**Square photomask blank with display stand**

**Who needs it and why**
- Mask shops and panel makers want to show and inspect an unpatterned photomask blank by eye, then take the same plate away for use.
- We expect to supply 300 a year, each plate with its own stand.

**The plate**
- Nine-inch square format: side 228.6 mm, +0/-1 mm. Writer chucks hold it by the back and accept 3.0 or 4.8 mm thickness.
- One face passes at most 0.2% of light at 365, 405 and 436 nm and reflects under 15%. The rest of the plate must pass these lines.
- Flat within 100 micrometres.
- The side grows by less than 0.5 micrometre per °C.
- It survives alkaline developer, stripper and deionised water, and its body also survives acid etchant. Its edges shed no chips.

**Showing and handling**
- Nothing touches or covers the plate more than 5 mm in from its edges. Nothing touches a corner.
- Light reaches the plate from behind and below.
- A gloved operator sets it down up to 1.5 mm off, fore or aft, and it finds its place. Its top returns within 1 mm, with no adjustment.
- It lifts straight out by hand with under 5 N, and is wholly above the stand within 80 mm of lift.

**Size and stability**
- Loaded: at most 360 mm wide, 120 mm deep, 420 mm high and 600 g.
- Standing loose, it recovers from a 10 degree tilt in any direction with the plate still seated.

**Where it stands**
- Cleanroom air, 18 to 25 °C; washed with mild detergent and deionised water.
- It can be screwed to a plain bench with M5 screws, or to a tapped table with M6 holes at 25 mm or 1/4-20 holes at 25.4 mm.

# The design

**1. What the brief comes down to**

The plate is large, thin and easily chipped, and the stand may use only a 5 mm rim of it. The forces are small. The hard parts are seating the glass without play, keeping it seated in a tilt, and hiding almost none of it.

**2. The plate: 3.0 mm quartz**

- Expansion picks the glass. Over 228.6 mm, quartz at 0.55 ppm/°C grows 0.13 micrometre per °C. Soda-lime glass at about 9 ppm/°C grows 2.1, against a limit of 0.5.
- Mass picks the thickness. At 3.0 mm the plate is 22.86 × 22.86 × 0.3 cm × 2.2 g/cm³ = 345 g. At 4.8 mm it is 552 g, which leaves under 50 g for a stand.
- Corners are rounded to 2 mm. Both faces have 0.5 mm bevels at 45 degrees, so no sharp edge is left to chip.
- The front face gets sputtered chromium under an antireflection oxide. I expect to order about 70 nm of chromium and 25 nm of oxide, to be proved by measurement.

**3. Stand it on a corner, but hold it by the edges**

Standing the plate on one edge gives a lower, narrower product. But gravity then does not centre it sideways: it needs side stops with play, and it can slide along its support.

Corner-down, the two lower edges form a 90 degree wedge that gravity centres. The plate is then 322 mm wide, inside the 360 mm limit. The tip hangs free, 19 mm above the root of a notch in the upright.

Each lower edge carries 3.4 N / √2 = 2.4 N.

**4. Four grooved spools, in two rows 40 mm apart**

Two long grooved rails would also hold the edges, but they would have to be straight over their whole length. Two short contacts per edge define the same line. They lie about 30 and 87 mm from the tip.

The height between the rows decides how well the plate resists leaning:
- At 10 degrees, 3.4 N × sin 10° = 0.59 N acts 140 mm above the lower contacts.
- The two rows then push fore and aft with 0.59 × (140 + 100) / 40 = 3.5 N in all.
- Ignoring friction, 90 degree vees resist as much as presses into them: 2 × 2.4 × cos 10° = 4.7 N. The plate stays seated, up to about 13 degrees.
- With rows 20 mm apart it would unseat at about 6 degrees.
- With rows 60 mm apart the tip would need 83 mm of lift to clear the upper spools, over the 80 mm allowed. At 40 mm it needs 63 mm.

**5. A groove with three jobs**

- **Seat.** A 90 degree vee bears on both bevels and holds the edge 0.2 mm clear of the root, so there is no play fore and aft.
- **Guard.** Above the vee, square walls 3.2 mm apart leave 0.1 mm each side of the glass. They are there to catch a plate that is knocked out of the vees.
- **Lead-in.** Cones open the mouth to 5.6 mm. The edge has a 2 mm land between its bevels, so it can arrive (5.6 − 2) / 2 = 1.8 mm off. The walls alone would accept only 0.6 mm.

The 9.5 mm rim covers 1.75 mm of the plate. Spools are acetal, which is far softer than glass or chromium, and nothing else touches the plate.

**6. Locate each spool by a spigot, not by its screw**

An M3 screw in its clearance holes would let a spool wander by about 0.3 mm, and one vee could then stand off the glass. A 5.96 mm spigot in a 6 mm drilled socket leaves 0.02 mm each way. The spigot is 1.5 mm long and the socket 1.7 mm deep, so the spool seats on its shoulder.

**7. An upright in the middle of its foot**

One sheet bent into an L is the simplest stand. But its upright rises from one edge of the foot, so the centre of gravity lies only about 19 mm inside that edge even with a foot 120 mm deep. It would tip at about 7 degrees.

I use a flat base, a central upright and two gussets crossing it 136 mm apart. The loaded centre of gravity is about 148 mm up and 4 mm forward of the middle. With a base 100 mm deep, the forward limit is atan(46 / 148) = 17 degrees. Sideways, on a base 200 mm long, it is 34 degrees.

**8. Clear 4 mm acrylic for base, upright and gussets**

Clear sheet lets light through from behind and below. The upright is also cut back parallel to the plate's edges, so only 1.5 mm of each lug stands behind the glass.

The sockets set the lower limit on thickness. In 4 mm sheet, 1.5 mm remains at the screw hole below the drill's point; in 3 mm sheet, only 0.5 mm. Sheet of 6 mm would bring the loaded stand to about 600 g, with no margin.

**9. Fixing down**

Four 5.5 mm holes on 165 × 65 mm take M5 screws. Four diagonal slots 7 mm wide lie over table holes one pitch across and two deep. The diagonal passes through the 25 mm pattern and within 0.15 mm of the 25.4 mm one, so the same slots serve both.

**Making 300 a year**

No mould pays at this number.

- **Plate:** cut from a quartz slice, bevelled, lapped on both faces, polished and cleaned, then sent to an outside mask coater. There are no holes.
- **Base, upright, gussets:** laser-cut from one sheet thickness, with through cuts only, and stress-relieved before cementing. Joint slots are 4.2 mm wide for cement. The spool sockets are drilled in one bushed jig.
- **Spools:** turned from rod in one chucking, so spigot, shoulder and groove run true.
- **Bought:** four nylon M3 × 20 slotted pan head screws and four nylon M3 × 8 hexagon spacer nuts. Spool and sheet take 13 mm of each screw, leaving 7 mm in the nut.

The upright also has four spare 3.4 mm holes.

**Assembly**

1. Slide both gussets up into the upright's slots.
2. Lower the three into the base, push the rear prongs against the upright, square them and cement every joint. Tabs end 0.5 mm above the bench.
3. When the cement has cured, fit each spool, pass its screw through from the front and tighten the nut behind.
4. Wash the stand.
5. Lower the plate into the grooves, chromium forward.

**Check against the brief**

| Target | Verdict |
|---|---|
| Format and thickness | Met: 228.6 × 3.0 mm; side tolerance to be measured |
| Light blocked, reflection | To be tested; estimates are 0.1% and 12% |
| Rest of the plate passes 365, 405 and 436 nm | Met: polished quartz passes about 93%, the rest being reflected at its two faces |
| Flat within 100 micrometres | To be tested |
| Growth under 0.5 micrometre per °C | Met: 0.13 |
| Chemicals, chip-free edges | To be tested |
| Contact and cover within 5 mm, corners free | Met: 1.75 mm at most |
| Light from behind and below | Met: clear sheet |
| Finds its place from 1.5 mm off | To be tested; the mouth accepts 1.8 mm, but friction must let the plate slide home |
| Top returns within 1 mm | To be tested; 0.05 mm of error between rows gives about 0.4 mm |
| Lift under 5 N, above the stand within 80 mm | Met: 3.4 N, 63 mm |
| 360 × 120 × 420 mm | Met: 322 × 100 × 372 mm |
| 600 g | Met: 520 g |
| 10 degree tilt | Met by calculation: plate seated to 13, stand rights itself to 17 |
| Bench and table screws | Met |
| Cleanroom air, washing | To be tested over repeated washes |

**Weak spots**

- A push of about 0.34 N at the top corner lifts the plate out of its vees and onto the guard walls. How much more they hold is to be tested. This stays open until then: if a knock frees the plate, the spools need deeper walls before release.
- A loose stand tips at 5.1 N × 46 / 372 = 0.63 N at the top. Screw it down where people pass.
- Alcohol and acetone craze cut acrylic, so the stand must never be wiped with them.
- These grooves fit only the 3.0 mm plate.

design.py (build123d, millimetres) builds the pieces and their assembly, and ends with product, the parts list, where each made piece names the folder of its shop programs. Its other words: bodies: what moves as one, the first standing still; joins: how the copies of a body hold; joints: a tree, each at 0 in the pose drawn; loose: taken away before the rest moves; stops: copies that meet at the end of a range; order: each copy with the way it comes from, and how far; show: about six seconds of the product at work; yearly: how many are made in a year; spec: the ratings, loads, sizes and flows of such a product.

FILE: design.py
"""Square photomask blank, standing corner-down in four grooved spools on a clear acrylic stand."""
from math import radians, sqrt, tan

from build123d import *


# Mask blank: polished quartz, its front face sputtered with chromium and a gold-toned antireflection oxide
# The finished quartz goes out to a mask coater for this film
BLANK_SIDE = 228.6
BLANK_T = 3  # the thinner plate of this format
BLANK_CORNER = 2
BEVEL = 0.5

# Sheet of the stand, and its cemented joints
SHEET = 4
JOINT_PLAY = 0.2  # over the gauged sheet; 0.1 a side draws the cement in and holds it
JOINT_W = SHEET + JOINT_PLAY
TAB_H = 3.5  # tabs end clear of the bench
UPRIGHT_TAB, UPRIGHT_TAB_PITCH = 30, 70
GUSSET_TAB, GUSSET_TAB_PITCH = 14, 50

# Base
BASE_L, BASE_CORNER = 200, 4
BASE_W = 100  # the loaded stand rights itself from a tilt of 17 degrees
BENCH_HOLE, BENCH_PITCH = 5.5, (165, 65)  # ISO 273 clearance for M5 screws into a plain bench
# Four diagonal slots lie over table holes M6 at 25 (or 1/4-20 at 25.4), one pitch across and two deep
TABLE_PITCH = 25
CROSS_SLOT_L, CROSS_SLOT_W, CROSS_SLOT_X = 27, 7, 14.5
CROSS_SLOT_AT = (CROSS_SLOT_X, CROSS_SLOT_X + TABLE_PITCH / 2)

# Upright; heights count from the top of the base
UPRIGHT_W = 164
SHOULDER_H = 87.5
NOTCH_H, NOTCH_R = 26, 2
EASE_R = 1
LUG_R = 4.5  # round end of a lug behind its spool
LOW_X, LOW_H, POST_STEP = 23.5, 64.5, 40
HIGH_X, HIGH_H = LOW_X + POST_STEP, LOW_H + POST_STEP
POSTS = [(-HIGH_X, HIGH_H), (-LOW_X, LOW_H), (LOW_X, LOW_H), (HIGH_X, HIGH_H)]
UPRIGHT_HOLE = 3.4  # ISO 273 clearance for M3
SOCKET_D, SOCKET_DEPTH, DRILL_POINT = 6, 1.7, 118  # a drilled socket locates each spool
SPARE_PITCH, SPARE_H = (104, 30), 32

# Gusset
GUSSET_PITCH = 136
GUSSET_FOOT, GUSSET_TOP, GUSSET_H = 78, 16, 62
HALVING_H = GUSSET_H / 2
GUSSET_Y = -JOINT_PLAY / 2  # cemented with its rear prong tight against the upright

# Spool
SPOOL_D, SPOOL_NOSE_R = 9.5, 1.8
SPOOL_L = 9
SPOOL_BORE = 3.2  # ISO 273 close clearance for M3
SPOOL_BREAK = 0.3
SPIGOT_D, SPIGOT_L = SOCKET_D - 0.04, 1.5

# Its groove: a 90 degree vee bears on both bevels, square walls guard against a knock, and cones lead the blank in
GROOVE_AT = 4  # from the seating face to the middle
EDGE_D = 6  # the blank's edge touches this circle
ROOT_D, WALL_D, WALL_GAP, LEAD_ANGLE = 5.6, 8.1, 0.1, 60
HALF_LAND, HALF_GROOVE = BLANK_T / 2 - BEVEL, BLANK_T / 2 + WALL_GAP
FLANK = [  # radius and half width, from the rim to the root
    (SPOOL_D / 2, HALF_GROOVE + (SPOOL_D - WALL_D) / 2 * tan(radians(LEAD_ANGLE))),  # mouth
    (WALL_D / 2, HALF_GROOVE),  # top of the wall
    (EDGE_D / 2 + BEVEL + WALL_GAP, HALF_GROOVE),  # top of the vee
    (ROOT_D / 2, HALF_LAND - (EDGE_D - ROOT_D) / 2),  # root
]

# ISO 1580 M3 x 20 slotted pan head screw in a long M3 nut (a stock hexagon spacer), both nylon
THREAD_D, THREAD_PITCH = 3, 0.5
SCREW_L = 20
HEAD_D, HEAD_H, HEAD_R = 5.6, 1.8, 0.9
DRIVE_W, DRIVE_DEPTH, DRIVE_ANGLES = 0.8, 0.8, (30, 20, -30, -30)
NUT_AF, NUT_H = 5.5, 8

# The blank's seat: the bevels of its lower edges lie in the four vees, clear of the roots
BLANK_Y = -(SHEET / 2 + GROOVE_AT - BLANK_T / 2)
BLANK_Z = SHEET + LOW_H - LOW_X + (EDGE_D + BLANK_SIDE) / sqrt(2)
LIFT = 70  # takes its tip above the upper spools


def make_mask_blank():
    with BuildPart() as blank:
        with BuildSketch():
            RectangleRounded(BLANK_SIDE, BLANK_SIDE, BLANK_CORNER)
        extrude(amount=BLANK_T)
        chamfer(blank.edges().filter_by(Plane.XY), BEVEL)
    return blank.part


def make_base():
    with BuildPart() as base:
        with BuildSketch():
            RectangleRounded(BASE_L, BASE_W, BASE_CORNER)
            with GridLocations(*BENCH_PITCH, 2, 2):
                Circle(BENCH_HOLE / 2, mode=Mode.SUBTRACT)
            # Mortises for the upright and the gussets
            with GridLocations(UPRIGHT_TAB_PITCH, 0, 2, 1):
                Rectangle(UPRIGHT_TAB + JOINT_PLAY, JOINT_W, mode=Mode.SUBTRACT)
            with GridLocations(GUSSET_PITCH, GUSSET_TAB_PITCH, 2, 2):
                Rectangle(JOINT_W, GUSSET_TAB + JOINT_PLAY, mode=Mode.SUBTRACT)
        extrude(amount=SHEET)
        # Cross of fixing slots
        with BuildSketch():
            with Locations(CROSS_SLOT_AT):
                SlotOverall(CROSS_SLOT_L, CROSS_SLOT_W, rotation=45)
            mirror(about=Plane.YZ)
            mirror(about=Plane.XZ)
        extrude(amount=SHEET, both=True, mode=Mode.SUBTRACT)
    return base.part


def make_upright():
    side, notch_x, relief_x = UPRIGHT_W / 2, LOW_X - LUG_R, HIGH_X - LUG_R
    shoulder = (side, SHOULDER_H)
    peak = (HIGH_X, SHOULDER_H + side - HIGH_X)
    relief_top = (relief_x, SHOULDER_H)
    relief_foot = (relief_x - (SHOULDER_H - LOW_H), LOW_H)
    notch_side = (notch_x, NOTCH_H + notch_x)
    with BuildPart() as upright:
        with BuildSketch() as outline:
            # One half: shoulder, two lugs, and reliefs parallel to the blank's edge
            Polygon((0, 0), (side, 0), shoulder, peak, (relief_x, HIGH_H), relief_top, relief_foot,
                    (notch_x, LOW_H), notch_side, (0, NOTCH_H), align=None)
            for corner in (shoulder, relief_top, relief_foot, notch_side):
                fillet(outline.vertices().sort_by_distance(corner)[0], EASE_R)
            mirror(about=Plane.YZ)
            fillet(outline.vertices().sort_by_distance((0, NOTCH_H))[0], NOTCH_R)
            with Locations(*POSTS):
                Circle(LUG_R)
                Circle(UPRIGHT_HOLE / 2, mode=Mode.SUBTRACT)
            with Locations((0, SPARE_H)), GridLocations(*SPARE_PITCH, 2, 2):
                Circle(UPRIGHT_HOLE / 2, mode=Mode.SUBTRACT)
            # Tabs into the base, and halving slots open downward
            with GridLocations(UPRIGHT_TAB_PITCH, 0, 2, 1):
                Rectangle(UPRIGHT_TAB, TAB_H, align=(Align.CENTER, Align.MAX))
            with GridLocations(GUSSET_PITCH, 0, 2, 1):
                Rectangle(JOINT_W, HALVING_H, align=(Align.CENTER, Align.MIN), mode=Mode.SUBTRACT)
        extrude(amount=SHEET)
        # Sockets for the spools' spigots, ending in the drill's point
        with Locations((0, 0, SHEET - SOCKET_DEPTH)), Locations(*POSTS):
            CounterSinkHole(UPRIGHT_HOLE / 2, SOCKET_D / 2, depth=SHEET, counter_sink_angle=DRILL_POINT)
    return upright.part


def make_gusset():
    with BuildPart() as gusset:
        with BuildSketch() as outline:
            Polygon((-GUSSET_FOOT / 2, 0), (GUSSET_FOOT / 2, 0),
                    (GUSSET_TOP / 2, GUSSET_H), (-GUSSET_TOP / 2, GUSSET_H), align=None)
            fillet(outline.vertices().group_by(Axis.Y)[-1], EASE_R)
            # Tabs into the base, and a halving slot open upward that never bottoms
            with GridLocations(GUSSET_TAB_PITCH, 0, 2, 1):
                Rectangle(GUSSET_TAB, TAB_H, align=(Align.CENTER, Align.MAX))
            with Locations((0, HALVING_H - JOINT_PLAY)):
                Rectangle(JOINT_W, GUSSET_H, align=(Align.CENTER, Align.MIN), mode=Mode.SUBTRACT)
        extrude(amount=SHEET)
    return gusset.part


def make_spool():
    bore, spigot, rim = SPOOL_BORE / 2, SPIGOT_D / 2, SPOOL_D / 2
    back = [(radius, GROOVE_AT - half) for radius, half in FLANK]
    front = [(radius, GROOVE_AT + half) for radius, half in reversed(FLANK)]
    with BuildPart() as spool:
        with BuildSketch(Plane.XZ) as section:
            Polygon((bore, -SPIGOT_L), (spigot, -SPIGOT_L), (spigot, 0), (rim, 0), *back, *front,
                    (rim, SPOOL_L), (bore, SPOOL_L), align=None)
            fillet(section.vertices().sort_by_distance((rim, SPOOL_L))[0], SPOOL_NOSE_R)
            for corner in ((rim, 0), (spigot, -SPIGOT_L)):
                chamfer(section.vertices().sort_by_distance(corner)[0], SPOOL_BREAK)
        revolve(axis=Axis.Z)
    return spool.part


def make_screw():
    with BuildPart() as screw:
        with BuildSketch():
            Circle(HEAD_D / 2)
        extrude(amount=HEAD_H)
        fillet(screw.edges().sort_by(Axis.Z)[-1], HEAD_R)
        with BuildSketch(Plane.XY.offset(HEAD_H)):
            Rectangle(HEAD_D, DRIVE_W)
        extrude(amount=-DRIVE_DEPTH, mode=Mode.SUBTRACT)
        with BuildSketch():
            Circle(THREAD_D / 2)
        extrude(amount=-SCREW_L)
    return screw.part


def make_nut():
    with BuildPart() as nut:
        with BuildSketch():
            RegularPolygon(NUT_AF / 2, 6, major_radius=False)
            Circle(THREAD_D / 2, mode=Mode.SUBTRACT)
        extrude(amount=NUT_H)
    return nut.part


def on_posts(y, turns=(0, 0, 0, 0)):
    """A place on each post's axis at depth y, its z pointing to the front."""
    return [Location((x, y, SHEET + h), (90, 0, turn)) for (x, h), turn in zip(POSTS, turns)]


if __name__ == "__main__":
    gusset, spool, screw, nut = make_gusset(), make_spool(), make_screw(), make_nut()
    assembly = Compound(children=[
        Location((0, 0, 0)) * make_base(),  # Base-1
        Location((0, SHEET / 2, SHEET), (90, 0, 0)) * make_upright(),  # Upright-1
        Location(((-GUSSET_PITCH - SHEET) / 2, GUSSET_Y, SHEET), (90, 90, 0)) * gusset,  # Gusset-1
        Location(((GUSSET_PITCH - SHEET) / 2, GUSSET_Y, SHEET), (90, 90, 0)) * gusset,  # Gusset-2
        *[place * spool for place in on_posts(-SHEET / 2)],  # Spool
        *[place * screw for place in on_posts(-SHEET / 2 - SPOOL_L, DRIVE_ANGLES)],  # Screw
        *[place * nut for place in on_posts(SHEET / 2 + NUT_H)],  # Nut
        Location((0, BLANK_Y, BLANK_Z), (90, 0, 45)) * make_mask_blank(),  # Mask blank-1
    ])

GUSSETS = ["Gusset-1", "Gusset-2"]
SPOOLS, SCREWS, NUTS = ([f"{name}-{n + 1}" for n in range(len(POSTS))] for name in ("Spool", "Screw", "Nut"))

product = {
    "name": "Square photomask blank on a display stand",
    "yearly": 300,
    "pieces": {
        "Mask blank": {"folder": "mask_blank", "material": "quartz glass", "finish": "gold-toned sputtered chromium"},
        "Base": {"folder": "base", "material": "acrylic", "finish": "clear"},
        "Upright": {"folder": "upright", "material": "acrylic", "finish": "clear"},
        "Gusset": {"folder": "gusset", "material": "acrylic", "finish": "clear"},
        "Spool": {"folder": "spool", "material": "acetal (POM)", "finish": "white plastic"},
        "Screw": {"bought": "slotted pan head screw ISO 1580 M3x20, nylon", "material": "PA6",
                  "finish": "white plastic", "grams": 0.2,
                  "threads": [{"male": True, "d": THREAD_D, "pitch": THREAD_PITCH,
                               "from": [0, 0, 0], "to": [0, 0, -SCREW_L]}]},
        "Nut": {"bought": "hexagon spacer nut M3x8, tapped through, nylon", "material": "PA6",
                "finish": "white plastic", "grams": 0.2,
                "threads": [{"male": False, "d": THREAD_D, "pitch": THREAD_PITCH,
                             "from": [0, 0, 0], "to": [0, 0, NUT_H]}]},
    },
    "bodies": {"stand": ["Base-1"], "blank": ["Mask blank-1"]},
    "joins": [["Upright-1", "Base-1", "glue"],
              *[[copy, other, "glue"] for copy in GUSSETS for other in ("Base-1", "Upright-1")]],
    # The blank rests by its weight, and is lifted straight out
    "joints": [{"name": "lift", "type": "slide", "on": "stand", "moves": "blank",
                "at": [0, BLANK_Y, BLANK_Z], "axis": [0, 0, 1], "range": [0, LIFT], "loose": True}],
    "stops": [{"joint": "lift", "at": 0, "between": ["Mask blank-1", copy]} for copy in SPOOLS],
    "order": [
        {"put": ["Base-1"]},
        {"group": "cradle", "steps": [{"put": ["Upright-1"]}, {"put": GUSSETS, "from": [0, 0, -1], "travel": 70}]},
        {"put": ["@cradle"], "from": [0, 0, 1], "travel": 20},
        {"put": SPOOLS, "from": [0, -1, 0], "travel": 20},
        {"put": SCREWS, "from": [0, -1, 0], "travel": 30},
        {"put": NUTS, "from": [0, 1, 0], "travel": 20},
        {"put": ["Mask blank-1"], "from": [0, 0, 1], "travel": LIFT},
    ],
    "show": [{"move": {"lift": LIFT}, "seconds": 3}, {"move": {"lift": 0}, "seconds": 3}],
    "spec": {
        "size": [322, BASE_W, 372],
        "grams": 520,
        "range_c": [18, 25],
        # Nine-inch square mask, its bare back to the chuck of a mask writer; the base on a tapped table
        "mates": [["Mask blank-1", f"mask {BLANK_SIDE}", [0, BLANK_Y, BLANK_Z], [0, 1, 0]],
                  ["Base-1", "table holes M6", [0, 0, 0], [0, 0, -1]]],
    },
}
